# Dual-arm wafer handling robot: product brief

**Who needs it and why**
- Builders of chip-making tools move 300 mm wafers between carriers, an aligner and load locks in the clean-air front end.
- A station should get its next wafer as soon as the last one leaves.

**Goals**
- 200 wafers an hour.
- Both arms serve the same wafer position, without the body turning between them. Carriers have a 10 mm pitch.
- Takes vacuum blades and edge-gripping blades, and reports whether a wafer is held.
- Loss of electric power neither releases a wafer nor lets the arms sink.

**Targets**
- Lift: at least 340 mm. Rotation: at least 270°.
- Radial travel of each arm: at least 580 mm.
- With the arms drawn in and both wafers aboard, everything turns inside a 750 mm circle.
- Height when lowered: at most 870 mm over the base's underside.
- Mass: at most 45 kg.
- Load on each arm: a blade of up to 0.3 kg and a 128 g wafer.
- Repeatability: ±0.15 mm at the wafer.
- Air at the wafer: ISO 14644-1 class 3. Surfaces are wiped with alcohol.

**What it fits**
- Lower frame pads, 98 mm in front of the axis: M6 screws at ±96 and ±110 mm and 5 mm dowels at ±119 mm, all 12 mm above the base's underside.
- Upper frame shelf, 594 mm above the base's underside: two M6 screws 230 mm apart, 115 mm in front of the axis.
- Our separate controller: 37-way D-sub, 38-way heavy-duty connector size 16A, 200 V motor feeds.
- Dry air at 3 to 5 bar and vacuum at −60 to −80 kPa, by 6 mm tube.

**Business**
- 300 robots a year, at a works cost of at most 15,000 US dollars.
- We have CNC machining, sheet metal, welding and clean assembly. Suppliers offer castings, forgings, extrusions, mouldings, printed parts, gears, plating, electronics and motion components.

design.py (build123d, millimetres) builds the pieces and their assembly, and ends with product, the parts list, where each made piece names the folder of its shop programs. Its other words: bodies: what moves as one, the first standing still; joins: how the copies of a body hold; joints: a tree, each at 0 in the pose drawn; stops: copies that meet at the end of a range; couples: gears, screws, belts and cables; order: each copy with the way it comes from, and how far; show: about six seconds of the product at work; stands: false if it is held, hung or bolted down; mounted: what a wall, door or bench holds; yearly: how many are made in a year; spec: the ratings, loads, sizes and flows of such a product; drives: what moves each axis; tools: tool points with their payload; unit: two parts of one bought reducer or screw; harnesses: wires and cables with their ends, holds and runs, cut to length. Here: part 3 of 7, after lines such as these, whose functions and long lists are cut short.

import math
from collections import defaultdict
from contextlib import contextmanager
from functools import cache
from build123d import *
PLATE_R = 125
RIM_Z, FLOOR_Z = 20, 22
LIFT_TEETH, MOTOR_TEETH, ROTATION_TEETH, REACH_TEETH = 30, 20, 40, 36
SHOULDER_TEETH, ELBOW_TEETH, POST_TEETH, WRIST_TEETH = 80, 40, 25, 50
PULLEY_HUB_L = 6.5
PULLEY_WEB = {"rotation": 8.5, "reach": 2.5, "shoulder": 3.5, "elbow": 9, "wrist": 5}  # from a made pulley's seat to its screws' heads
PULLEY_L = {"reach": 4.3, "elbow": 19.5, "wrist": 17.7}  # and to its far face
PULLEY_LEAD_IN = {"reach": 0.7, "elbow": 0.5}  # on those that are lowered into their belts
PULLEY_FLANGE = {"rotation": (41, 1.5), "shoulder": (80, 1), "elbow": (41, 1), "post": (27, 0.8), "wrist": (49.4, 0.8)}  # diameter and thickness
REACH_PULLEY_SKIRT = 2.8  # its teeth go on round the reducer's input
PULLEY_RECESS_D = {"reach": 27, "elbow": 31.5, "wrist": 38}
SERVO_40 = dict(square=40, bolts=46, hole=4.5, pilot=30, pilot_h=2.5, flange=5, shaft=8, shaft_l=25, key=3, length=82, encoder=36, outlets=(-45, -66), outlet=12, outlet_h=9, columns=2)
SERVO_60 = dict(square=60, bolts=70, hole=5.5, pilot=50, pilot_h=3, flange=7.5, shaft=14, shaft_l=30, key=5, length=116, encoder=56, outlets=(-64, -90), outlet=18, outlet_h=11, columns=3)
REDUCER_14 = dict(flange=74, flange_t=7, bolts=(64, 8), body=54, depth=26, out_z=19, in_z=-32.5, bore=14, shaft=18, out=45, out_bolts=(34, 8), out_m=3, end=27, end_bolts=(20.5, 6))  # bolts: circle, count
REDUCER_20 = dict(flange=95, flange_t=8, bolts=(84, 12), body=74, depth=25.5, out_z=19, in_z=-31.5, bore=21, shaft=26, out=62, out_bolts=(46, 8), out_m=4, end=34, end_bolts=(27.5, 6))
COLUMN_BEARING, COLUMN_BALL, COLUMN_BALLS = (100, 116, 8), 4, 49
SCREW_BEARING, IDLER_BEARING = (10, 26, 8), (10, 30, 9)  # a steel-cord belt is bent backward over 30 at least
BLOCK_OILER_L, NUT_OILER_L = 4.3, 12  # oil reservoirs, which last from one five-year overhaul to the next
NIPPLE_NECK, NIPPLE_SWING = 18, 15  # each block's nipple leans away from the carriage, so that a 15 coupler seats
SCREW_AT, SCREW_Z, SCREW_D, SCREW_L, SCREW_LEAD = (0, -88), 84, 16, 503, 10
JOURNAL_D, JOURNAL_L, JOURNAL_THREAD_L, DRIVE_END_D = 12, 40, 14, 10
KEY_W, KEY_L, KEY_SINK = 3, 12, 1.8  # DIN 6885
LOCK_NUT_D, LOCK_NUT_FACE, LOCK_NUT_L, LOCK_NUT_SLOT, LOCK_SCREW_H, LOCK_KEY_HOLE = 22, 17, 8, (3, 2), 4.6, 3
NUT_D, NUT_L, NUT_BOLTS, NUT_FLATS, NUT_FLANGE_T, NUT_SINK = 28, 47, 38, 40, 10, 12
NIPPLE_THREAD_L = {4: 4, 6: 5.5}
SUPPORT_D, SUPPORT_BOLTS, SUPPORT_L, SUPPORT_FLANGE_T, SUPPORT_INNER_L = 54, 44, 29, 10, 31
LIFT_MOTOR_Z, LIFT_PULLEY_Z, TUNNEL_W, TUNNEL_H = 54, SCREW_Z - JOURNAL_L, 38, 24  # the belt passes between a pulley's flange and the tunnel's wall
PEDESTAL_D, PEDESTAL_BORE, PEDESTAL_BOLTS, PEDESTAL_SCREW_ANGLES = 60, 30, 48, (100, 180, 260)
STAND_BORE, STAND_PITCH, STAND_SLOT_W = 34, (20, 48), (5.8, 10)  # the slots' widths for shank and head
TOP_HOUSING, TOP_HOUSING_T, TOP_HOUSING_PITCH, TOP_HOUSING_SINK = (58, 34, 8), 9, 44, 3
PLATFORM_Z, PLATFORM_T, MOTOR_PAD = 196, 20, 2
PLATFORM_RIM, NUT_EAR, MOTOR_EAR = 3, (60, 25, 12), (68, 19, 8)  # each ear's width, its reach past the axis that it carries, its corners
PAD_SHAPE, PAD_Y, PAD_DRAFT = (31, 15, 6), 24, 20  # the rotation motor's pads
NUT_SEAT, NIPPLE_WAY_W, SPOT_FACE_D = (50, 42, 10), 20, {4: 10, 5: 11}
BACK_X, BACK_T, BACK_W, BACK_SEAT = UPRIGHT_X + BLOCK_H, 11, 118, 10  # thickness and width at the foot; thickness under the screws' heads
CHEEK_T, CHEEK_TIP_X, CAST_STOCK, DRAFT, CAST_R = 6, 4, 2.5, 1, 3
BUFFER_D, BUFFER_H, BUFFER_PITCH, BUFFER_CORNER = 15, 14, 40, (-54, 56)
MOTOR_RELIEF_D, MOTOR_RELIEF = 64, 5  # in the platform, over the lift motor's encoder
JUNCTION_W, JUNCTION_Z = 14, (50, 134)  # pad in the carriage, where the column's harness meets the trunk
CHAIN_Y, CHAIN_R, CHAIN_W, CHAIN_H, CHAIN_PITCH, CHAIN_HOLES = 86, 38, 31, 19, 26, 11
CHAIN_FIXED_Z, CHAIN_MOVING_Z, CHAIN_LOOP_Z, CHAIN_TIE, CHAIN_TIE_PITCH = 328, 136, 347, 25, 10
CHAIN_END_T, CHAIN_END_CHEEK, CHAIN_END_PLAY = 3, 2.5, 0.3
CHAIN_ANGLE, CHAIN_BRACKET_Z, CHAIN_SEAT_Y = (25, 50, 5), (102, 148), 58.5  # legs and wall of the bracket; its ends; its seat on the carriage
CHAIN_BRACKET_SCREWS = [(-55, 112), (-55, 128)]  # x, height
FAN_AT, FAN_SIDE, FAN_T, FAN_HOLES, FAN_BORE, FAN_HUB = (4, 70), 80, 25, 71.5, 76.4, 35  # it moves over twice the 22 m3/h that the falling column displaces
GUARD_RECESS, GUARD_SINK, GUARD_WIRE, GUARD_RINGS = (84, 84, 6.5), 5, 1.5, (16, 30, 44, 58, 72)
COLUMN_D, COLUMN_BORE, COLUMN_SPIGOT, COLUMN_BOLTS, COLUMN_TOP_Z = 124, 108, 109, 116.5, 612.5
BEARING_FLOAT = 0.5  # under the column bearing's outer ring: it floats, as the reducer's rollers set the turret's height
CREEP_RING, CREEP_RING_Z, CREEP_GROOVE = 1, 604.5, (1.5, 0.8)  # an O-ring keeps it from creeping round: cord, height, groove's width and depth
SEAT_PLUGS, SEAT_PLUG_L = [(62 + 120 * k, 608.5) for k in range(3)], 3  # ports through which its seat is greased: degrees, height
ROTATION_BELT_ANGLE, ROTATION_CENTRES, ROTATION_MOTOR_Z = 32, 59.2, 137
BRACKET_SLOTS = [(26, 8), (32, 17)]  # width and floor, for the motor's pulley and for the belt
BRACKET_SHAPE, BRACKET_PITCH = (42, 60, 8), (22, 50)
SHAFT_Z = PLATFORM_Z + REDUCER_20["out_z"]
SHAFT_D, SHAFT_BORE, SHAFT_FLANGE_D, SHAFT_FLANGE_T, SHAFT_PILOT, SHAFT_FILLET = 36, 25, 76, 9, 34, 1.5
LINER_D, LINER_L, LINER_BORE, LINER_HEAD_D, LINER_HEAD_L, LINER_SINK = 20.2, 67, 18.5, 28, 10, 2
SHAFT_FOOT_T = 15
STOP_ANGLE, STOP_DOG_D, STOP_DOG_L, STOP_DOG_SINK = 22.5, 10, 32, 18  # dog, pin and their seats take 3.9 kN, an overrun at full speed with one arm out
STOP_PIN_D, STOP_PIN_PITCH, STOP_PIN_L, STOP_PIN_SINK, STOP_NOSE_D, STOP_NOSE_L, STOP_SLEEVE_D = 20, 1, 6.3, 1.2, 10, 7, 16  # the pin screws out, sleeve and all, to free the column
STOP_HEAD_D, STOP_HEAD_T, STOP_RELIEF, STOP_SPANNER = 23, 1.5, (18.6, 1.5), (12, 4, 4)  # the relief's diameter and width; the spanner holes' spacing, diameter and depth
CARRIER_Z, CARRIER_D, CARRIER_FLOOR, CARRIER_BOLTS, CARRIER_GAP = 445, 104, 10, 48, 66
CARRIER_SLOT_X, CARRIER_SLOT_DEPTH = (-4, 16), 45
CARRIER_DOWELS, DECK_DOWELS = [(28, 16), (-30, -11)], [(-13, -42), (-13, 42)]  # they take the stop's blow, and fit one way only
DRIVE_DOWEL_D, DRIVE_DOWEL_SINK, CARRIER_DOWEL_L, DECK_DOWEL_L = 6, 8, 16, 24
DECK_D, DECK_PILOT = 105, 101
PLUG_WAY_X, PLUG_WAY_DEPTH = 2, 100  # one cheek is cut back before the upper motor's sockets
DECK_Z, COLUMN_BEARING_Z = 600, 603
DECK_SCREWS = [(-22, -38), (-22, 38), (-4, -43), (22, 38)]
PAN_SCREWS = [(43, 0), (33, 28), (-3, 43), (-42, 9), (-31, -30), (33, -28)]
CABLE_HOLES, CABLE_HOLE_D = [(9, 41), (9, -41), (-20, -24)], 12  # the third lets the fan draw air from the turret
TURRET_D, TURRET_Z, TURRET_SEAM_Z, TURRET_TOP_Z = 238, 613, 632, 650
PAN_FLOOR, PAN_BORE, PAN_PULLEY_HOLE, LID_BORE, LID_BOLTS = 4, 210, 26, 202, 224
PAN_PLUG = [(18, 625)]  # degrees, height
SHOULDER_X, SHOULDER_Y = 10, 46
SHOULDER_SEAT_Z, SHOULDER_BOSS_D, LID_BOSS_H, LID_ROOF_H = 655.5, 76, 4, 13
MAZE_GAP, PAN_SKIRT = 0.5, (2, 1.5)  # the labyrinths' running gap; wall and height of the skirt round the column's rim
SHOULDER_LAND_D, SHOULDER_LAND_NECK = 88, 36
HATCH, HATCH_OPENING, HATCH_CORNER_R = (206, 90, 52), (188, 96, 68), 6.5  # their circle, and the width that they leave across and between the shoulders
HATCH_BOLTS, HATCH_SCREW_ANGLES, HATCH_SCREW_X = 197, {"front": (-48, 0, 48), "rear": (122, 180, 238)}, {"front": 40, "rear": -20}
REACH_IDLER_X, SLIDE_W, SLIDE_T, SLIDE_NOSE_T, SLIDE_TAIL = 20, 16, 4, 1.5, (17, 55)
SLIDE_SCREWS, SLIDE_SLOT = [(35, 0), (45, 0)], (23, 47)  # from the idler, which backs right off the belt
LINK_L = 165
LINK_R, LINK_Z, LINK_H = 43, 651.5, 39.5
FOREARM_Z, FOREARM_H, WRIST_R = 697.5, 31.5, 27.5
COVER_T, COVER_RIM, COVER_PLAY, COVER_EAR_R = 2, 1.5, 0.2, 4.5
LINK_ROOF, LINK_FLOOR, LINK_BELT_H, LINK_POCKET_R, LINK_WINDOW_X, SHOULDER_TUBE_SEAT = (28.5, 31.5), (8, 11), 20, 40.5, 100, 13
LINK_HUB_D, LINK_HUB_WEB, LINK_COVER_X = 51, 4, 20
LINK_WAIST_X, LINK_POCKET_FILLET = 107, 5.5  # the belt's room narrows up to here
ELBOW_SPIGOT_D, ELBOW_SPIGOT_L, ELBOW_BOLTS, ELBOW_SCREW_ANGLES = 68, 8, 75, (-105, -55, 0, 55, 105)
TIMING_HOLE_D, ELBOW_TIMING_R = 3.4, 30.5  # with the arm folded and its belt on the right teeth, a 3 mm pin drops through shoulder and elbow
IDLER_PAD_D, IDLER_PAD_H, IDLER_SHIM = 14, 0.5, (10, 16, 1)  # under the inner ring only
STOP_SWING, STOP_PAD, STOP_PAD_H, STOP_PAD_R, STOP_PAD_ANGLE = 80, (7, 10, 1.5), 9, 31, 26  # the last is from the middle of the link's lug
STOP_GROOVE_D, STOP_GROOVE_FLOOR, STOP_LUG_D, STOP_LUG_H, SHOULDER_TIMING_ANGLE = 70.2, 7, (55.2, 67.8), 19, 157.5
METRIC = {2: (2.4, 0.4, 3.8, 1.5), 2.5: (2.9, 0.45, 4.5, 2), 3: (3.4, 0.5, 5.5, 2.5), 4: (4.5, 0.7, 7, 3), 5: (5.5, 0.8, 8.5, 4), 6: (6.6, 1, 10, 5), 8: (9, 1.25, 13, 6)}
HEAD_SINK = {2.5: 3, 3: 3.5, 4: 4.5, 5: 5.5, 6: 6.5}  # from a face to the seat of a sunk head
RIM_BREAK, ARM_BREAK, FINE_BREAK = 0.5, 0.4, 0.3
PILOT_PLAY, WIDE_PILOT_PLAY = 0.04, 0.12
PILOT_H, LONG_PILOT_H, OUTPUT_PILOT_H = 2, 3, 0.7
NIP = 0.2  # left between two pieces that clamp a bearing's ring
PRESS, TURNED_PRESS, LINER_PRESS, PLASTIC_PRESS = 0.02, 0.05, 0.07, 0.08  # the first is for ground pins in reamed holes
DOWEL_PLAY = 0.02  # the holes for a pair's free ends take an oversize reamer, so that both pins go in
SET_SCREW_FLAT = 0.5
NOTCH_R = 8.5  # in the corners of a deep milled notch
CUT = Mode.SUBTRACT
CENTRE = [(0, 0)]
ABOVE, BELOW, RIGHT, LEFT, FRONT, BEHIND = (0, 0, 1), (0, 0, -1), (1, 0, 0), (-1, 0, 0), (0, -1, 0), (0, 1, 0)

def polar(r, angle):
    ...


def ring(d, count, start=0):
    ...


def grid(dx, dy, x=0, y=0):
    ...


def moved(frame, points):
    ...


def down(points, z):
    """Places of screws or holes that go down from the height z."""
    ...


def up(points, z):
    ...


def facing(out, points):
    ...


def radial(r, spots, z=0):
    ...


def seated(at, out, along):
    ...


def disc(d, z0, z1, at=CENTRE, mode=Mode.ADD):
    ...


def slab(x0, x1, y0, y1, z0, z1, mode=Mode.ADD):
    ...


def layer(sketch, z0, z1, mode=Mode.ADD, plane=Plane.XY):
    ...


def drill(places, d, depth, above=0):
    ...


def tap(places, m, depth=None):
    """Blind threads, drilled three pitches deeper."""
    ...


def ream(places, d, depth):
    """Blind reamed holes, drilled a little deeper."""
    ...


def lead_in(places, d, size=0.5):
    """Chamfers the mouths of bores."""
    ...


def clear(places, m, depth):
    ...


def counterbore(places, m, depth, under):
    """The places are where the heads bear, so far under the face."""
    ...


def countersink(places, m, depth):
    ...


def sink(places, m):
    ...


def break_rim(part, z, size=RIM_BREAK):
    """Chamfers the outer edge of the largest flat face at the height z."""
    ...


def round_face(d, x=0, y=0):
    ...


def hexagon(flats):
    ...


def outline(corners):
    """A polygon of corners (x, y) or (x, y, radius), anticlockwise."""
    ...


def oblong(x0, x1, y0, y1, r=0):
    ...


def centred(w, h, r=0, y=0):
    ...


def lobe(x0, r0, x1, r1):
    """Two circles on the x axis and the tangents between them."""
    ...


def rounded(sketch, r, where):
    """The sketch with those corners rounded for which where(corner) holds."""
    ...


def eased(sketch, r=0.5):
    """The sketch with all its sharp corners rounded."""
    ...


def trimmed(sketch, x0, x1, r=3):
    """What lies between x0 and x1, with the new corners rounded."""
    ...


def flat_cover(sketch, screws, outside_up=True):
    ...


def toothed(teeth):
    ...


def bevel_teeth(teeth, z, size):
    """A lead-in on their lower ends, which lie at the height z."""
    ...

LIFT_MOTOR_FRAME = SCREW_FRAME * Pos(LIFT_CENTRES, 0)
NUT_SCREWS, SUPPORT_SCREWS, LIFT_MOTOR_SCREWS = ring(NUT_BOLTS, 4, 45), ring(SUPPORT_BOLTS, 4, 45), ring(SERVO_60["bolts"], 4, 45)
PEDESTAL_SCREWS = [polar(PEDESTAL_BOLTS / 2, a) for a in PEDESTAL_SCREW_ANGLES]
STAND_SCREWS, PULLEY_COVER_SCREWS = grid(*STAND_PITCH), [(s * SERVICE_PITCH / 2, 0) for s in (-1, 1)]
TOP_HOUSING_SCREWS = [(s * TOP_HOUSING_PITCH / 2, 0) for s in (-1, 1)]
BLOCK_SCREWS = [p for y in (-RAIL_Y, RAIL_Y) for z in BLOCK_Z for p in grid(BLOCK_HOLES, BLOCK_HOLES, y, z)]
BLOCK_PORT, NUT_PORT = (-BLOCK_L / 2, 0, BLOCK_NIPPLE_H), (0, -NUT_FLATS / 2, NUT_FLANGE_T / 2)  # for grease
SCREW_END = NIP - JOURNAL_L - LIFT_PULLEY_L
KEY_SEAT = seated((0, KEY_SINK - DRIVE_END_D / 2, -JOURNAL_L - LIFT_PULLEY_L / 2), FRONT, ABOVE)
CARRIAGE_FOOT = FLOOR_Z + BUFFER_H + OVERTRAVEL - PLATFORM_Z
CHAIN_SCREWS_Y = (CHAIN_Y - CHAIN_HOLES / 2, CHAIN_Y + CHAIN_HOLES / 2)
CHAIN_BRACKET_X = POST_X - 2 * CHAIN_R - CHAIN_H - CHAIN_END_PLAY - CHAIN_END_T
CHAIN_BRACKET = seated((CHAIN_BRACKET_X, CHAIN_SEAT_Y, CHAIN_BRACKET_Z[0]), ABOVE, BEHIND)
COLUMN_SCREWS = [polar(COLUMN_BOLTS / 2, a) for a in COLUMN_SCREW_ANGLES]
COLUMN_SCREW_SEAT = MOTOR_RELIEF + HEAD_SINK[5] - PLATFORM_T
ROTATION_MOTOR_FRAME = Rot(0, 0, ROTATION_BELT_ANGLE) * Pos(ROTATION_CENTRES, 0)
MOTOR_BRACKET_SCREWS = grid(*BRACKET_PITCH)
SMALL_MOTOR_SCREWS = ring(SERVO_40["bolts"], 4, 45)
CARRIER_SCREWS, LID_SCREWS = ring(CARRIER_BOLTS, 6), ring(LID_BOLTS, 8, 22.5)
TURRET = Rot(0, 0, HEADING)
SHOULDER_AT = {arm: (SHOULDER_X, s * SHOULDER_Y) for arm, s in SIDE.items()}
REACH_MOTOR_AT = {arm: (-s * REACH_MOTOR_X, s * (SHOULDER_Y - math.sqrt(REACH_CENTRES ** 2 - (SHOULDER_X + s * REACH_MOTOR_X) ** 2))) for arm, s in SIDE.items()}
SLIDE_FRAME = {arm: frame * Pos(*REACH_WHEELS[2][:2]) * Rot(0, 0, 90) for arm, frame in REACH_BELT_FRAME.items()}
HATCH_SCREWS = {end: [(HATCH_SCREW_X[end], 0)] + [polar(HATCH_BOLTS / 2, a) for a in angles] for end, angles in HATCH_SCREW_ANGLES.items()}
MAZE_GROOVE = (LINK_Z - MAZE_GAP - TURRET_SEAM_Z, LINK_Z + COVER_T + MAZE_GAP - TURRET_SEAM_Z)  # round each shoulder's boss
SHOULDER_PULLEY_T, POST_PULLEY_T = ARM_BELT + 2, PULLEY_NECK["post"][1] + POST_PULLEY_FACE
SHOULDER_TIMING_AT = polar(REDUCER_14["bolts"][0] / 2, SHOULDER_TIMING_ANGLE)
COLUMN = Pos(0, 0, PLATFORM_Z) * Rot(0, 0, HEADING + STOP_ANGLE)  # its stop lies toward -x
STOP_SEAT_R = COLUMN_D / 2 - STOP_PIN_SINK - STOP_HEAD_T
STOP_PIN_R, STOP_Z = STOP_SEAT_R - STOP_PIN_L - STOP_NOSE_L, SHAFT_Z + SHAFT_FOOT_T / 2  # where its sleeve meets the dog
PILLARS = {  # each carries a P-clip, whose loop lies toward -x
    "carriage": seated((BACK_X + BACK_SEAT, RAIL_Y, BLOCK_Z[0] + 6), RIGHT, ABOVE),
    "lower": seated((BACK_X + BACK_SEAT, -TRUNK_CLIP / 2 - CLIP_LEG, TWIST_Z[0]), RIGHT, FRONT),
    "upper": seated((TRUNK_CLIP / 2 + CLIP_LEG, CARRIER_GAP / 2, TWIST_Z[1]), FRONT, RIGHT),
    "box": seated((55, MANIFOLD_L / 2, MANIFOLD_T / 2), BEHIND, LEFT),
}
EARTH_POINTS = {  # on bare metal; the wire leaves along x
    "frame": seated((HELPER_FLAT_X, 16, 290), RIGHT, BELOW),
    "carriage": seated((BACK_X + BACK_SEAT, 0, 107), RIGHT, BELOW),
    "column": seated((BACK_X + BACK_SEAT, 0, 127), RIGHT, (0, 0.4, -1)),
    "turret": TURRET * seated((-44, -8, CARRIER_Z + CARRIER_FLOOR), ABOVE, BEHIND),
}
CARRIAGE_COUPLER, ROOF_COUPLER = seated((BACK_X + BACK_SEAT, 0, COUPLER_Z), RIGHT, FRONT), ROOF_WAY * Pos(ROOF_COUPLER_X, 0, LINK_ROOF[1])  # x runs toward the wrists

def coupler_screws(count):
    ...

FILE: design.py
def make_ball_screw():
    groove = SCREW_L + SCREW_BEARING[2]
    with BuildPart() as screw:
        disc(SCREW_D, 0, SCREW_L)
        chamfer(screw.edges().filter_by(GeomType.CIRCLE), 0.8)
        disc(JOURNAL_D, -JOURNAL_L, 0)
        disc(DRIVE_END_D, SCREW_END, -JOURNAL_L)
        disc(SCREW_BEARING[0], SCREW_L, groove + 3)
        layer(round_face(12) - round_face(9.6), groove, groove + 1.1, CUT)  # circlip groove
        slab(DRIVE_END_D / 2 - SET_SCREW_FLAT, DRIVE_END_D, -5, 5, -JOURNAL_L - PULLEY_HUB_L, -JOURNAL_L - 1, CUT)  # flat for the set screw that takes up the key's play
        add(KEY_SEAT * make_screw_key(), mode=CUT)
        tap(up(CENTRE, SCREW_END), 4)  # for the screw that holds the pulley against the shoulder
    return screw.part


def make_screw_key():
    with BuildPart() as key:
        layer(lobe((KEY_W - KEY_L) / 2, KEY_W / 2, (KEY_L - KEY_W) / 2, KEY_W / 2), 0, KEY_W)
    return key.part


def make_ball_nut():
    """The flange's seat lies on z = 0, and the body hangs below it."""
    with BuildPart() as nut:
        layer(round_face(48) & centred(50, NUT_FLATS), 0, NUT_FLANGE_T)
        disc(NUT_D, -NUT_L, 0)
        layer(round_face(NUT_D - 1) - round_face(SCREW_D + 0.2), -NUT_L - NUT_OILER_L, -NUT_L)  # oil reservoir
        disc(SCREW_D, -NUT_L, NUT_FLANGE_T, mode=CUT)
        clear(down(NUT_SCREWS + ring(NUT_BOLTS, 2), NUT_FLANGE_T), 5, NUT_FLANGE_T)
        tap(facing(FRONT, [NUT_PORT]), 6, NIPPLE_THREAD_L[6] + 2)
        drill(facing(FRONT, [NUT_PORT]), 3, NUT_FLATS / 2)
    return nut.part


def nipple_head():
    """The cone of DIN 71412, which a grease gun's coupler grips; its neck stands on z = 0."""
    with BuildPart() as head:
        with BuildSketch(Plane.XZ):
            Polygon((0, 0), (3, 0), (2.45, 1.4), (2.45, 2.8), (3.25, 3.8), (3.25, 4.9), (1.6, 7.5), (0, 7.5), align=None)
        revolve(axis=Axis.Z)
        disc(2, 7, 7.5, mode=CUT)
        with Locations((0, 0, 6.6)):
            Sphere(0.9)  # the ball that closes it
    return head.part


def make_nut_grease_nipple():
    with BuildPart() as nipple:
        disc(6, -NIPPLE_THREAD_L[6], 0)
        break_rim(nipple, -NIPPLE_THREAD_L[6], 0.6)
        layer(Rot(0, 0, 30) * hexagon(7), 0, 3)
        add(Pos(0, 0, 3) * nipple_head())
        disc(2.5, -NIPPLE_THREAD_L[6], 3, mode=CUT)
    return nipple.part


def make_block_grease_nipple():
    """Its head points along x."""
    with BuildPart() as nipple:
        disc(4, -NIPPLE_THREAD_L[4], 0)
        layer(centred(7, 7, 1), 0, 11)
        layer(round_face(6, 0, 7), 0, 3.5 + NIPPLE_NECK, plane=Plane.YZ)
        add(seated((3.5 + NIPPLE_NECK, 0, 7), RIGHT, BEHIND) * nipple_head())
        disc(1.5, -NIPPLE_THREAD_L[4], 8.5, mode=CUT)
        drill(facing(RIGHT, [(3.5 + NIPPLE_NECK, 0, 7)]), 2, 3.5 + NIPPLE_NECK)
    return nipple.part


def make_screw_support():
    with BuildPart() as housing:
        layer(round_face(SUPPORT_D) & centred(44, 44), -SUPPORT_L, SUPPORT_FLANGE_T - SUPPORT_L)
        break_rim(housing, -SUPPORT_L)
        disc(36, -SUPPORT_L, -2)
        disc(19.9, -SUPPORT_L, 0, mode=CUT)
        clear(up(SUPPORT_SCREWS, -SUPPORT_L), 4, SUPPORT_FLANGE_T)
    return housing.part


def make_screw_support_inner():
    with BuildPart() as inner:
        layer(round_face(19.8) - round_face(JOURNAL_D), -SUPPORT_INNER_L, 0)
    return inner.part


def make_circlip():
    with BuildPart() as clip:
        layer(round_face(13.6) - round_face(9.6) - oblong(0, 8, -0.75, 0.75), 0, 1)
    return clip.part


def make_screw_pedestal():
    seat = SCREW_Z - SUPPORT_L - FLOOR_Z
    with BuildPart() as pedestal:
        disc(PEDESTAL_D, 0, seat + PILOT_H)
        disc(SUPPORT_D + PILOT_PLAY, seat, seat + PILOT_H, mode=CUT)
        layer(lobe(0, TUNNEL_W / 2, PEDESTAL_D, TUNNEL_W / 2), 0, TUNNEL_H, CUT)
        disc(PEDESTAL_BORE, 0, seat, mode=CUT)
        tap(down(SUPPORT_SCREWS, seat), 4, seat - TUNNEL_H)
        tap(up(PEDESTAL_SCREWS, 0), 5)
        drill(radial(PEDESTAL_D / 2, [(180, SCREW_Z - SUPPORT_INNER_L - LOCK_SCREW_H)], FLOOR_Z), LOCK_KEY_HOLE, PEDESTAL_D / 2)  # a key's way to the lock nut's screws
    return pedestal.part


def make_motor_stand():
    height, side = LIFT_MOTOR_Z - FLOOR_Z, SERVO_60["square"]
    with BuildPart() as stand:
        layer(centred(side, side, 4), 0, height)
        slab(-side, side, -TUNNEL_W / 2, TUNNEL_W / 2, 0, TUNNEL_H, CUT)
        disc(STAND_BORE, 0, height, mode=CUT)
        disc(SERVO_60["pilot"], height - SERVO_60["pilot_h"] - 0.5, height, mode=CUT)
        lead_in(down(CENTRE, height), SERVO_60["pilot"])
        tap(down(LIFT_MOTOR_SCREWS, height), 5, 10)
        tap(up(STAND_SCREWS, 0), 5)
    return stand.part


def make_top_bearing_housing():
    with BuildPart() as housing:
        layer(centred(*TOP_HOUSING), 0, TOP_HOUSING_T)
        disc(SCREW_BEARING[1], 0, TOP_HOUSING_T, mode=CUT)  # the bearing floats here, held on the screw by shoulder and circlip
        lead_in(down(CENTRE, TOP_HOUSING_T), SCREW_BEARING[1])
        counterbore(up(TOP_HOUSING_SCREWS, HEAD_SINK[4]), 4, TOP_HOUSING_T, HEAD_SINK[4])
    return housing.part


def make_buffer():
    with BuildPart() as buffer:
        disc(BUFFER_D, 0, BUFFER_H)
        break_rim(buffer, BUFFER_H, 1)
        disc(4, -8, 0)
    return buffer.part


def drafted(sketch, z0, z1, mode=Mode.ADD):
    """The sketch lies at z0, and grows toward z1."""
    extrude(Plane.XY.offset(z0) * sketch, amount=z1 - z0, taper=-DRAFT, mode=mode)


def platform_shape():
    r = COLUMN_D / 2 + PLATFORM_RIM
    nut_ear = oblong(-NUT_EAR[0] / 2, NUT_EAR[0] / 2, SCREW_AT[1] - NUT_EAR[1], 0, NUT_EAR[2])
    motor_ear = Rot(0, 0, ROTATION_BELT_ANGLE) * oblong(0, ROTATION_CENTRES + MOTOR_EAR[1], -MOTOR_EAR[0] / 2, MOTOR_EAR[0] / 2, MOTOR_EAR[2])
    return eased(round_face(2 * r) + oblong(BACK_X - 15, 0, -r, r) + nut_ear + motor_ear, 5)


@cache
def carriage_casting():
    """A platform on a channel, as cast: it parts at the platform's top, and has stock there, on its back and on the motor's pads."""
    top, under, rear, face = PILOT_H + CAST_STOCK, -PLATFORM_T, BACK_X - CAST_STOCK, BACK_X + BACK_T
    outer, inner, slope = BACK_W / 2, BACK_W / 2 - CHEEK_T, math.tan(math.radians(DRAFT))
    with BuildPart() as channel:
        drafted(oblong(rear - 3, CHEEK_TIP_X + 10, -outer, outer, 2), CARRIAGE_FOOT, under)
        lean = (under - CARRIAGE_FOOT) * slope
        drafted(oblong(face + lean, PLATE_R, lean - inner, inner - lean, CAST_R + 1), under, CARRIAGE_FOOT, CUT)
        layer(outline([(face + 8, CARRIAGE_FOOT), (PLATE_R, CARRIAGE_FOOT), (PLATE_R, under), (CHEEK_TIP_X, under)]), -BACK_W, BACK_W, CUT, Plane.XZ)
    with BuildPart() as casting:
        drafted(platform_shape(), under, top)
        add(channel.part)
        for side in (-1, 1):
            pad = ROTATION_MOTOR_FRAME * centred(*PAD_SHAPE, side * PAD_Y)
            extrude(Plane.XY.offset(under) * pad, amount=-MOTOR_PAD - CAST_STOCK, taper=PAD_DRAFT)
        underside = casting.faces().filter_by(Plane.XY).sort_by(Axis.Z)[-2]
        fillet([edge for root in underside.inner_wires() for edge in root.edges()], CAST_R)
        back = [(rear, CARRIAGE_FOOT), (rear - (top - CARRIAGE_FOOT) * slope, top)]
        layer(outline([*back, (-PLATE_R, top), (-PLATE_R, CARRIAGE_FOOT)]), -BACK_W, BACK_W, CUT, Plane.XZ)
        drafted(round_face(REDUCER_20["body"] - 2 * CAST_STOCK - 1), top, under, CUT)
    return casting.part


def junction_pad_shape():
    return oblong(-JUNCTION_W / 2, JUNCTION_W / 2, *[z - PLATFORM_Z for z in JUNCTION_Z], 4.5)

def make_carriage():
    """The column's seat lies on z = 0."""
    pad, on_carriage = -PLATFORM_T - MOTOR_PAD, Pos(0, 0, -PLATFORM_Z)
    with BuildPart() as carriage:
        add(carriage_casting())
        slab(-PLATE_R, BACK_X, -PLATE_R, PLATE_R, CARRIAGE_FOOT, PLATFORM_T, CUT)  # seat of the guide blocks
        disc(2 * PLATE_R, 0, PLATFORM_T, mode=CUT)
        layer(round_face(COLUMN_SPIGOT - WIDE_PILOT_PLAY) - round_face(REDUCER_20["flange"] + 2), 0, PILOT_H)
        break_rim(carriage, PILOT_H)
        layer(ROTATION_MOTOR_FRAME * centred(40, 70), pad - CAST_STOCK, pad, CUT)
        low, high = [z - PLATFORM_Z for z in CHAIN_BRACKET_Z]
        slab(BACK_X, 0, CHAIN_SEAT_Y, BACK_W, low - 1, high + 1, CUT)  # seat of the chain bracket
        disc(REDUCER_20["body"], -PLATFORM_T, 0, mode=CUT)
        lead_in(down(CENTRE, 0), REDUCER_20["body"])
        tap(down(ring(*REDUCER_20["bolts"]), 0), 3, 8)
        disc(MOTOR_RELIEF_D, -PLATFORM_T, MOTOR_RELIEF - PLATFORM_T, moved(LIFT_MOTOR_FRAME, CENTRE), CUT)
        drill(up(COLUMN_SCREWS, COLUMN_SCREW_SEAT), METRIC[5][0], PLATFORM_T)
        drill(up(COLUMN_SCREWS, COLUMN_SCREW_SEAT), SPOT_FACE_D[5], 0, above=17)
        layer(Pos(*SCREW_AT) * (centred(*NUT_SEAT) + oblong(-NIPPLE_WAY_W / 2, NIPPLE_WAY_W / 2, -NUT_FLATS, 0)), -NUT_SINK, 0, CUT)  # the nut's seat, open at its grease nipple
        disc(NUT_D, -PLATFORM_T, 0, [SCREW_AT], CUT)
        lead_in(down([SCREW_AT], -NUT_SINK), NUT_D)
        disc(5, -PLATFORM_T, 0, moved(Pos(*SCREW_AT), NUT_SCREWS), CUT)
        screws = [on_carriage * p for p in facing(RIGHT, [(BACK_X + BACK_SEAT, *p) for p in BLOCK_SCREWS])]
        pillars = [on_carriage * PILLARS[clip] for clip in ("carriage", "lower")]
        drill(screws, METRIC[4][0], BACK_SEAT)
        drill(pillars, 4, BACK_SEAT)
        drill(screws + pillars, SPOT_FACE_D[4], 0, above=10)
        layer(junction_pad_shape(), BACK_X + BACK_SEAT, BACK_X + 2 * BACK_SEAT, CUT, Plane.YZ)
        drill([on_carriage * EARTH_POINTS[point] for point in ("carriage", "column")], 4, BACK_SEAT)
        tap([on_carriage * CARRIAGE_COUPLER * p for p in down(coupler_screws(4), 0)], 2.5, 6)
        tap(up(moved(ROTATION_MOTOR_FRAME, MOTOR_BRACKET_SCREWS), pad), 4)
        tap([on_carriage * p for p in facing(BEHIND, [(x, CHAIN_SEAT_Y, z) for x, z in CHAIN_BRACKET_SCREWS])], 4)
    return carriage.part


def make_chain_bracket():
    """A length of angle about its heel: the long leg lies along x and carries the chain, the short one is screwed to the carriage."""
    (short, long, wall), on_bracket = CHAIN_ANGLE, CHAIN_BRACKET.inverse()
    with BuildPart() as bracket:
        layer(outline([(0, 0), (long, 0), (long, wall), (wall, wall), (wall, short), (0, short)]), 0, CHAIN_BRACKET_Z[1] - CHAIN_BRACKET_Z[0])
        clear([on_bracket * p for p in facing(FRONT, [(x, CHAIN_SEAT_Y, z) for x, z in CHAIN_BRACKET_SCREWS])], 4, wall)
        drill([on_bracket * p for p in facing(RIGHT, [(CHAIN_BRACKET_X, y, CHAIN_MOVING_Z) for y in CHAIN_SCREWS_Y])], 4, wall)
        clear([on_bracket * p for p in facing(RIGHT, [(CHAIN_BRACKET_X, CHAIN_Y + s * CHAIN_TIE_PITCH / 2, CHAIN_MOVING_Z - CHAIN_TIE) for s in (-1, 1)])], 4, wall)  # for a cable tie
    return bracket.part


def make_cable_chain():
    """A standing loop about its bend's centre; y is up."""
    ends = {1: CHAIN_FIXED_Z - CHAIN_LOOP_Z, -1: CHAIN_MOVING_Z - CHAIN_LOOP_Z}
    inside = CHAIN_W - 11

    def band(high):
        arch = (round_face(2 * CHAIN_R + high) - round_face(2 * CHAIN_R - high)) & oblong(-60, 60, 0, 60)
        return arch + [oblong(s * CHAIN_R - high / 2, s * CHAIN_R + high / 2, y - CHAIN_PITCH / 2, 0) for s, y in ends.items()]

    with BuildPart() as chain:
        layer(band(CHAIN_H), -CHAIN_W / 2, CHAIN_W / 2)
        layer(band(CHAIN_H - 4), -inside / 2, inside / 2, CUT)
        links = [Pos(-CHAIN_R, ends[-1] + CHAIN_PITCH * k) for k in range(1, int(-ends[-1] / CHAIN_PITCH) + 1)]
        links += [Rot(0, 0, a) * Pos(CHAIN_R, 0) for a in (22, 62, 102, 142)]
        with Locations(*links):
            Box(CHAIN_H + 4, CHAIN_PITCH / 2, inside, mode=CUT)  # windows between the cross bars
        with Locations(*[p * Pos(0, -CHAIN_PITCH / 2, s * CHAIN_W / 2) for p in links for s in (-1, 1)]):
            Cylinder(4, 1.6, mode=CUT)  # the links' pins
        counterbore(facing(LEFT, [(CHAIN_R + CHAIN_H / 2 - 2, ends[1], z * CHAIN_HOLES / 2) for z in (-1, 1)]), 4, 2, CHAIN_H)
    return chain.part


def make_chain_end():
    """The chain's moving bracket, whose cheeks take the last link; the chain runs along x."""
    inside = CHAIN_W / 2 + CHAIN_END_PLAY
    with BuildPart() as end:
        layer(outline([(-CHAIN_PITCH / 2, 0), (CHAIN_PITCH / 2, 0), (CHAIN_PITCH / 2, CHAIN_H, 6), (-CHAIN_PITCH / 2, CHAIN_H, 6)]), -inside - CHAIN_END_CHEEK, inside + CHAIN_END_CHEEK, plane=Plane.XZ)
        slab(-CHAIN_PITCH, CHAIN_PITCH, -inside, inside, CHAIN_END_T, CHAIN_H, CUT)  # the two studs that snap into the link are left off
        layer(oblong(-CHAIN_TIE - 6, 0, -CHAIN_TIE_PITCH, CHAIN_TIE_PITCH, 2), 0, CHAIN_END_T)  # tongue for the cable tie
        clear(down([(-CHAIN_TIE, s * CHAIN_TIE_PITCH / 2) for s in (-1, 1)], CHAIN_END_T), 4, CHAIN_END_T)
        countersink(down(ring(CHAIN_HOLES, 2, 90), CHAIN_END_T), 4, CHAIN_END_T)
    return end.part


def make_fan_frame():
    with BuildPart() as frame:
        for z in (0, FAN_T - 4):
            layer(centred(FAN_SIDE, FAN_SIDE, 4), z, z + 4)
        disc(FAN_SIDE - 0.4, 0, FAN_T)
        disc(7.5, 0, FAN_T, grid(FAN_HOLES, FAN_HOLES))  # sleeves that take the screws' squeeze
        disc(FAN_BORE, 0, FAN_T, mode=CUT)
        disc(FAN_HUB, 0, 3)
        disc(8, 3, 18)  # bearing tube
        for angle in (30, 150, 270):
            layer(Rot(0, 0, angle) * oblong(14, FAN_SIDE / 2 - 1, -2, 2), 0, 3)
        disc(4.3, 0, FAN_T, grid(FAN_HOLES, FAN_HOLES), CUT)
    return frame.part


def make_fan_rotor():
    with BuildPart() as rotor:
        disc(FAN_HUB, 3.4, FAN_T - 0.5)
        with Locations(*[Rot(0, 0, 360 * k / 7) * Pos(25, 0, 14) * Rot(45, 0, 0) for k in range(7)]):
            Box(22, 24, 1)  # blades
        disc(8.1, 3.4, 18.1, mode=CUT)
    return rotor.part


def make_fan_guard():
    """Rings on two cross wires, whose ends are eyes."""
    eyes = grid(FAN_HOLES, FAN_HOLES)
    with BuildPart() as guard:
        for d in GUARD_RINGS:
            layer(round_face(d + GUARD_WIRE) - round_face(d - GUARD_WIRE), 0, GUARD_WIRE)  # the wire is drawn square
        for angle in (45, -45):
            layer(Rot(0, 0, angle) * centred(FAN_HOLES * math.sqrt(2), GUARD_WIRE), 0, GUARD_WIRE)
        disc(METRIC[4][0] + 2 * GUARD_WIRE, 0, GUARD_WIRE, eyes)
        clear(up(eyes, 0), 4, GUARD_WIRE)
    return guard.part


# ======== Column and rotation

def make_column():
    height, stop = COLUMN_TOP_Z - PLATFORM_Z, facing(LEFT, [(-STOP_SEAT_R, 0, STOP_Z - PLATFORM_Z)])
    with BuildPart() as column:
        disc(COLUMN_D, 0, height)
        chamfer(column.edges().filter_by(GeomType.CIRCLE), RIM_BREAK)
        disc(COLUMN_BORE, 0, height, mode=CUT)
        disc(COLUMN_SPIGOT, 0, PILOT_H + 1, mode=CUT)
        lead_in(up(CENTRE, 0), COLUMN_SPIGOT, FINE_BREAK)
        disc(COLUMN_BEARING[1], COLUMN_BEARING_Z - BEARING_FLOAT - PLATFORM_Z, height, mode=CUT)
        lead_in(down(CENTRE, height), COLUMN_BEARING[1])
        disc(COLUMN_BORE + 3, COLUMN_BEARING_Z - PLATFORM_Z - 2, height, mode=CUT)
        tap(up(moved(COLUMN.inverse(), COLUMN_SCREWS), 0), 5, 12)
        width, depth = CREEP_GROOVE
        disc(COLUMN_BEARING[1] + 2 * depth, CREEP_RING_Z - PLATFORM_Z - width / 2, CREEP_RING_Z - PLATFORM_Z + width / 2, mode=CUT)
        drill([COLUMN.inverse() * p for p in radial(COLUMN_D / 2, SEAT_PLUGS)], 4, 5)
        drill(stop, STOP_PIN_D, 2 * STOP_PIN_L)  # M20 x 1
        drill(stop, STOP_HEAD_D + 0.2, 0, above=STOP_PIN_L)
    return column.part


def make_creep_ring():
    with BuildPart() as cord:
        Torus(COLUMN_BEARING[1] / 2 + CREEP_GROOVE[1] - CREEP_RING / 2, CREEP_RING / 2)
    return cord.part


def make_stop_pin():
    """Its nose hangs below z = 0, and carries the sleeve; a pin spanner tightens its head on the column with 30 N m."""
    (relief_d, relief_w), (spacing, hole_d, hole_depth), top = STOP_RELIEF, STOP_SPANNER, STOP_PIN_L + STOP_HEAD_T
    with BuildPart() as pin:
        disc(STOP_PIN_D, 0, STOP_PIN_L - relief_w)
        break_rim(pin, 0)
        disc(relief_d, 0, STOP_PIN_L)
        disc(STOP_HEAD_D, STOP_PIN_L, top)
        break_rim(pin, top, FINE_BREAK)
        disc(STOP_NOSE_D, -STOP_NOSE_L, 0)
        break_rim(pin, -STOP_NOSE_L)
        drill(down(ring(spacing, 2), top), hole_d, hole_depth)
    return pin.part


def make_stop_sleeve():
    """It is stretched onto the pin."""
    return make_washer(STOP_NOSE_D - 0.5, STOP_SLEEVE_D, STOP_NOSE_L)


def make_rotation_motor_bracket():
    height = PLATFORM_Z - PLATFORM_T - MOTOR_PAD - ROTATION_MOTOR_Z
    with BuildPart() as bracket:
        layer(centred(*BRACKET_SHAPE), 0, height)
        for width, floor in BRACKET_SLOTS:
            slab(-BRACKET_SHAPE[0], BRACKET_SHAPE[0], -width / 2, width / 2, floor, height, CUT)
        disc(SERVO_40["pilot"], 0, height, mode=CUT)
        lead_in(up(CENTRE, 0), SERVO_40["pilot"])
        tap(up(SMALL_MOTOR_SCREWS, 0), 4, 9)
        disc(METRIC[4][0] + 1, 0, height, MOTOR_BRACKET_SCREWS, CUT)  # wide, to tighten the belt
    return bracket.part


def make_rotation_pulley():
    """Its seat on the reducer's input lies on z = 0."""
    web, (flange_d, flange_t) = PULLEY_WEB["rotation"], PULLEY_FLANGE["rotation"]
    with BuildPart() as pulley:
        layer(toothed(ROTATION_TEETH), -web, -flange_t)
        disc(flange_d, -flange_t, PILOT_H)
        disc(REDUCER_20["end"], 0, PILOT_H, mode=CUT)
        disc(REDUCER_20["bore"], -web, 0, mode=CUT)
        clear(up(ring(*REDUCER_20["end_bolts"]), -web), 3, web)
    return pulley.part


def make_rotation_shaft():
    height = CARRIER_Z - SHAFT_Z
    with BuildPart() as shaft:
        disc(SHAFT_D, 0, height)
        disc(SHAFT_FLANGE_D, -OUTPUT_PILOT_H, SHAFT_FOOT_T)
        disc(REDUCER_20["out"] + PILOT_PLAY, -OUTPUT_PILOT_H, 0, mode=CUT)  # pilot on the reducer's output
        disc(SHAFT_FLANGE_D, height - SHAFT_FLANGE_T, height)
        fillet([e for e in shaft.edges().filter_by(GeomType.CIRCLE) if abs(e.radius - SHAFT_D / 2) < 1e-3], SHAFT_FILLET)
        disc(SHAFT_PILOT - PILOT_PLAY, height, height + LONG_PILOT_H)
        disc(SHAFT_BORE, 0, height + LONG_PILOT_H, mode=CUT)
        disc(LINER_HEAD_D, 0, LINER_SINK + LINER_HEAD_L, mode=CUT)  # seat of the cable tube
        lead_in(down(CENTRE, height + LONG_PILOT_H), SHAFT_BORE, 1.5)
        clear(up(ring(*REDUCER_20["out_bolts"]), 0), 4, SHAFT_FOOT_T)
        drill(down(CARRIER_SCREWS, height), 4, SHAFT_FLANGE_T)
        drill(down(CARRIER_DOWELS, height), DRIVE_DOWEL_D - PRESS, SHAFT_FLANGE_T)
        ream(radial(SHAFT_FLANGE_D / 2, [(STOP_ANGLE, SHAFT_FOOT_T / 2)]), STOP_DOG_D - PRESS, STOP_DOG_SINK)
    return shaft.part


def make_rotation_cable_tube():
    """Lines the reducer's spinning bore; its head's underside lies on z = 0."""
    with BuildPart() as tube:
        disc(LINER_HEAD_D + LINER_PRESS, 0, LINER_HEAD_L)
        break_rim(tube, LINER_HEAD_L)
        disc(LINER_D, -LINER_L, 0)
        disc(LINER_BORE, -LINER_L, LINER_HEAD_L, mode=CUT)
        lead_in(down(CENTRE, LINER_HEAD_L), LINER_BORE, 3)
    return tube.part


def make_motor_carrier():
    height = DECK_Z - CARRIER_Z
    with BuildPart() as carrier:
        disc(CARRIER_D, 0, height - LONG_PILOT_H)
        disc(DECK_PILOT - WIDE_PILOT_PLAY, 0, height)
        layer(oblong(-CARRIER_GAP / 2, CARRIER_GAP / 2, CARRIER_FLOOR, height + 10, NOTCH_R), -CARRIER_D, CARRIER_D, CUT, Plane.YZ)  # room for both reach motors
        slab(*CARRIER_SLOT_X, 0, CARRIER_D, height - CARRIER_SLOT_DEPTH, height, CUT)  # the lower arm's tubes pass here
        slab(PLUG_WAY_X, CARRIER_D, -CARRIER_D, 0, height - PLUG_WAY_DEPTH, height, CUT)  # and the upper arm's here, beside its motor's plugs
        disc(SHAFT_PILOT, 0, CARRIER_FLOOR, mode=CUT)
        clear(up(CARRIER_SCREWS, 0), 4, CARRIER_FLOOR)
        disc(DRIVE_DOWEL_D + DOWEL_PLAY, 0, CARRIER_FLOOR, CARRIER_DOWELS, CUT)
        tap(down(DECK_SCREWS, height), 4)
        ream(down(DECK_DOWELS, height), DRIVE_DOWEL_D - PRESS, DRIVE_DOWEL_SINK + 1)
        drill([Pos(0, 0, -CARRIER_Z) * PILLARS["upper"]], 4, CARRIER_D / 4)
        drill([(TURRET * Pos(0, 0, CARRIER_Z)).inverse() * EARTH_POINTS["turret"]], 4, CARRIER_FLOOR)
    return carrier.part


def make_motor_deck():
    height = TURRET_Z - DECK_Z
    with BuildPart() as deck:
        disc(COLUMN_BEARING[0] + PRESS, 0, height)  # the bearing's inner ring sits tight
        break_rim(deck, height)
        disc(DECK_D, -PILOT_H, COLUMN_BEARING_Z - DECK_Z)
        disc(DECK_PILOT, -PILOT_H, 0, mode=CUT)  # pilot on the carrier
        disc(DRIVE_DOWEL_D + DOWEL_PLAY, 0, height, DECK_DOWELS, CUT)
        disc(SERVO_40["pilot"], 0, height, REACH_MOTOR_AT.values(), CUT)
        lead_in(up(REACH_MOTOR_AT.values(), 0), SERVO_40["pilot"])
        for at in REACH_MOTOR_AT.values():
            disc(4, 0, height, moved(Pos(*at), SMALL_MOTOR_SCREWS), CUT)
        disc(4, 0, height, PAN_SCREWS, CUT)
        disc(CABLE_HOLE_D, 0, height, CABLE_HOLES, CUT)
        counterbore(down(DECK_SCREWS, height - HEAD_SINK[4]), 4, height, HEAD_SINK[4])
    return deck.part


# ======== Turret

def make_turret_pan():
    height, clamp = TURRET_SEAM_Z - TURRET_Z, COLUMN_BEARING_Z + COLUMN_BEARING[2] - TURRET_Z
    skirt, (wall, drop), port = COLUMN_D + 2 * MAZE_GAP, PAN_SKIRT, radial(TURRET_D / 2, PAN_PLUG, TURRET_Z)
    with BuildPart() as pan:
        disc(TURRET_D, 0, height)
        chamfer(pan.edges().filter_by(GeomType.CIRCLE), RIM_BREAK)
        disc(PAN_BORE, PAN_FLOOR, height, mode=CUT)
        layer(round_face(COLUMN_BEARING[0] + 5) - round_face(COLUMN_BEARING[0] + WIDE_PILOT_PLAY), clamp, 0)  # keeps the bearing's inner ring on the deck
        layer(round_face(skirt + 2 * wall) - round_face(COLUMN_BEARING[0] + 5), -drop, 0)  # labyrinth: the column's rim runs in this skirt's groove
        layer(round_face(skirt) - round_face(COLUMN_BEARING[1] - 2 * MAZE_GAP), -drop, 0, CUT)
        disc(DRIVE_DOWEL_D + DOWEL_PLAY, 0, PAN_FLOOR, DECK_DOWELS, CUT)
        disc(PAN_PULLEY_HOLE, 0, PAN_FLOOR, REACH_MOTOR_AT.values(), CUT)
        disc(CABLE_HOLE_D, 0, PAN_FLOOR, CABLE_HOLES, CUT)
        countersink(down(PAN_SCREWS, PAN_FLOOR), 4, PAN_FLOOR)
        for frame in SLIDE_FRAME.values():
            disc(3, 0, PAN_FLOOR, moved(frame, SLIDE_SCREWS), CUT)  # the tensioners' screws
        tap(down(LID_SCREWS, height), 4, 9)
        drill(port, 4, (TURRET_D - PAN_BORE) / 2 + 1)  # plugged; the fan's suction is gauged here
        sink(port, 4)
    return pan.part


@cache
def turret_bays(d, across, between=0):
    """What a circle leaves before and behind a beam through both shoulders."""
    beam = [Pos(SHOULDER_X, 0) * Rot(0, 0, 90 * s) * lobe(SHOULDER_Y, across / 2, TURRET_D, across / 2) for s in (-1, 1)]
    waist = [Pos(SHOULDER_X, 0) * centred(between, SHOULDER_Y)] if between else []
    return eased(round_face(d) - (beam + waist), HATCH_CORNER_R)


def hatch_shape(end):
    return turret_bays(*HATCH).faces().sort_by_distance((HATCH_SCREW_X[end], 0, 0))[0]


def make_turret_lid():
    """A beam from rim to rim carries both reducers; the reach belts are put on by hand and in sight, through a hatch on each side of it."""
    height, seat = TURRET_TOP_Z - TURRET_SEAM_Z, SHOULDER_SEAT_Z - TURRET_SEAM_Z
    lands = Pos(SHOULDER_X, 0) * centred(SHOULDER_LAND_NECK, SHOULDER_Y) + [round_face(SHOULDER_LAND_D, *at) for at in SHOULDER_AT.values()]
    with BuildPart() as lid:
        disc(TURRET_D, 0, height)
        break_rim(lid, 0)
        break_rim(lid, height, 1)
        disc(PAN_BORE - 0.1, -PILOT_H, 0)
        disc(LID_BORE, -PILOT_H, LID_BOSS_H, mode=CUT)
        layer(turret_bays(LID_BORE, SHOULDER_BOSS_D), LID_BOSS_H, LID_ROOF_H, CUT)
        layer(eased(lands, HATCH_CORNER_R), height, MAZE_GROOVE[0])  # labyrinth: a land under each link
        disc(SHOULDER_BOSS_D, height, seat, SHOULDER_AT.values())
        disc(2 * (LINK_POCKET_R - MAZE_GAP), MAZE_GROOVE[1], seat, SHOULDER_AT.values())
        disc(REDUCER_14["body"], 0, seat, SHOULDER_AT.values(), CUT)
        lead_in(down(SHOULDER_AT.values(), seat), REDUCER_14["body"])
        for at in SHOULDER_AT.values():
            tap(down(moved(Pos(*at), ring(*REDUCER_14["bolts"])), seat), 3, 8)
        layer(turret_bays(*HATCH_OPENING), LID_ROOF_H, height, CUT)
        layer(turret_bays(*HATCH), height - COVER_T, height, CUT)
        disc(2.5, LID_ROOF_H, height, sum(HATCH_SCREWS.values(), []), CUT)
        counterbore(down(LID_SCREWS, height - HEAD_SINK[4]), 4, height, HEAD_SINK[4])
    return lid.part


def make_front_hatch():
    return flat_cover(hatch_shape("front"), HATCH_SCREWS["front"])


def make_rear_hatch():
    return flat_cover(hatch_shape("rear"), HATCH_SCREWS["rear"])


def make_tensioner_slide():
    """Lies on the turret's floor; the idler turns on its pin at the origin, and two screws clamp its slotted tail."""
    seat, slot_r = SLIDE_NOSE_T + IDLER_PAD_H, METRIC[3][0] / 2
    top = seat + IDLER_BEARING[2] - NIP
    shape = lobe(0, SLIDE_W / 2, SLIDE_TAIL[1] - SLIDE_W / 2, SLIDE_W / 2)
    with BuildPart() as slide:
        layer(shape, 0, SLIDE_T)
        slab(-SLIDE_W, SLIDE_TAIL[0], -SLIDE_W, SLIDE_W, SLIDE_NOSE_T, SLIDE_T, CUT)
        disc(IDLER_PAD_D, 0, seat)
        disc(IDLER_BEARING[0], seat, top)
        break_rim(slide, top, FINE_BREAK)
        disc(4, 0, top, mode=CUT)
        layer(lobe(SLIDE_SLOT[0], slot_r, SLIDE_SLOT[1], slot_r), 0, SLIDE_T, CUT)
    return slide.part


def make_reach_pulley():
    """Its seat on the reducer's input lies on z = 0."""
    length = PULLEY_L["reach"]
    with BuildPart() as pulley:
        layer(toothed(REACH_TEETH), -length, REACH_PULLEY_SKIRT)
        bevel_teeth(REACH_TEETH, -length, PULLEY_LEAD_IN["reach"])
        disc(REDUCER_14["end"], 0, REACH_PULLEY_SKIRT, mode=CUT)
        disc(REDUCER_14["bore"], -length, 0, mode=CUT)
        disc(PULLEY_RECESS_D["reach"], -length, -PULLEY_WEB["reach"], mode=CUT)  # room for the screws' heads
        clear(down(ring(*REDUCER_14["end_bolts"]), 0), 3, length)
    return pulley.part


def wedge(angle, aside):
    """What lies about the x axis between two lines, each so far beyond a ray at that angle."""
    side = [polar(2 * LINK_R, angle / 2), *moved(Rot(0, 0, angle), [(LINK_R, aside), (LINK_R / 3, aside)])]
    return outline(side + [(x, -y) for x, y in reversed(side)])


def make_shoulder_pulley():
    """Stands still on the reducer's flange while the link swings round it; the link's lug runs in its groove, from pad to pad."""
    groove = rounded(wedge(STOP_SWING + STOP_PAD_ANGLE, STOP_PAD[1] / 2) & round_face(STOP_GROOVE_D), STOP_PAD[2] + 0.1, lambda v: abs(v.Y) > STOP_PAD_R)
    with BuildPart() as pulley:
        layer(toothed(SHOULDER_TEETH), PULLEY_FLANGE["shoulder"][1], SHOULDER_PULLEY_T)
        disc(REDUCER_14["body"] + PILOT_PLAY, 0, SHOULDER_PULLEY_T, mode=CUT)
        layer(groove, STOP_GROOVE_FLOOR, SHOULDER_PULLEY_T, CUT)
        disc(TIMING_HOLE_D, 0, SHOULDER_PULLEY_T, [SHOULDER_TIMING_AT], CUT)
        counterbore(down(ring(*REDUCER_14["bolts"]), PULLEY_WEB["shoulder"]), 3, PULLEY_WEB["shoulder"], SHOULDER_PULLEY_T)
    return pulley.part


def make_shoulder_flange():
    """The pulley's screws clamp it on the reducer."""
    flange_d, flange_t = PULLEY_FLANGE["shoulder"]
    with BuildPart() as flange:
        layer(round_face(flange_d) - round_face(REDUCER_14["body"] + 2 * COVER_PLAY), 0, flange_t)
        clear(down(ring(*REDUCER_14["bolts"]), flange_t), 3, flange_t)
    return flange.part


def make_shoulder_buffer():
    with BuildPart() as pad:
        layer(centred(*STOP_PAD), 0, STOP_PAD_H)
    return pad.part


# ======== Arms

@cache
def link_top_cover_shape():
    r = LINK_R - COVER_RIM
    return trimmed(lobe(0, r, LINK_L, r), -LINK_R, LINK_L - LINK_R - 0.5)


@cache
def link_bottom_cover_shape():
    """Its hollow end runs in the groove round the shoulder's boss."""
    r = LINK_R - COVER_RIM
    return trimmed(lobe(0, r, LINK_L, r) - round_face(SHOULDER_BOSS_D + 2 * MAZE_GAP), LINK_COVER_X, 2 * LINK_L)


@cache
def forearm_cover_shape(x0, x1):
    return trimmed(lobe(0, LINK_R - COVER_RIM, LINK_L, WRIST_R - COVER_RIM), x0, x1)


def link_pocket_shape(idler_boss):
    """The belt's room, from round the shoulder pulley to where it breaks into the elbow's bore."""
    r, narrow = LINK_POCKET_R, ELBOW_SPIGOT_D / 2 - 4
    return eased(lobe(0, r, LINK_WAIST_X, narrow) + oblong(LINK_WAIST_X, LINK_L, -narrow, narrow) - round_face(2 * narrow + 2, LINK_L) - idler_boss, LINK_POCKET_FILLET)


def link_hub_shape():
    """The hub on the reducer's output, with the lug that meets the buffers."""
    hub = (wedge(STOP_PAD_ANGLE, -STOP_PAD[1] / 2) & round_face(STOP_LUG_D[1])) + round_face(LINK_HUB_D)
    return rounded(hub, 3.2, lambda v: v.X > 0 and Vector(v).length < STOP_PAD_R)
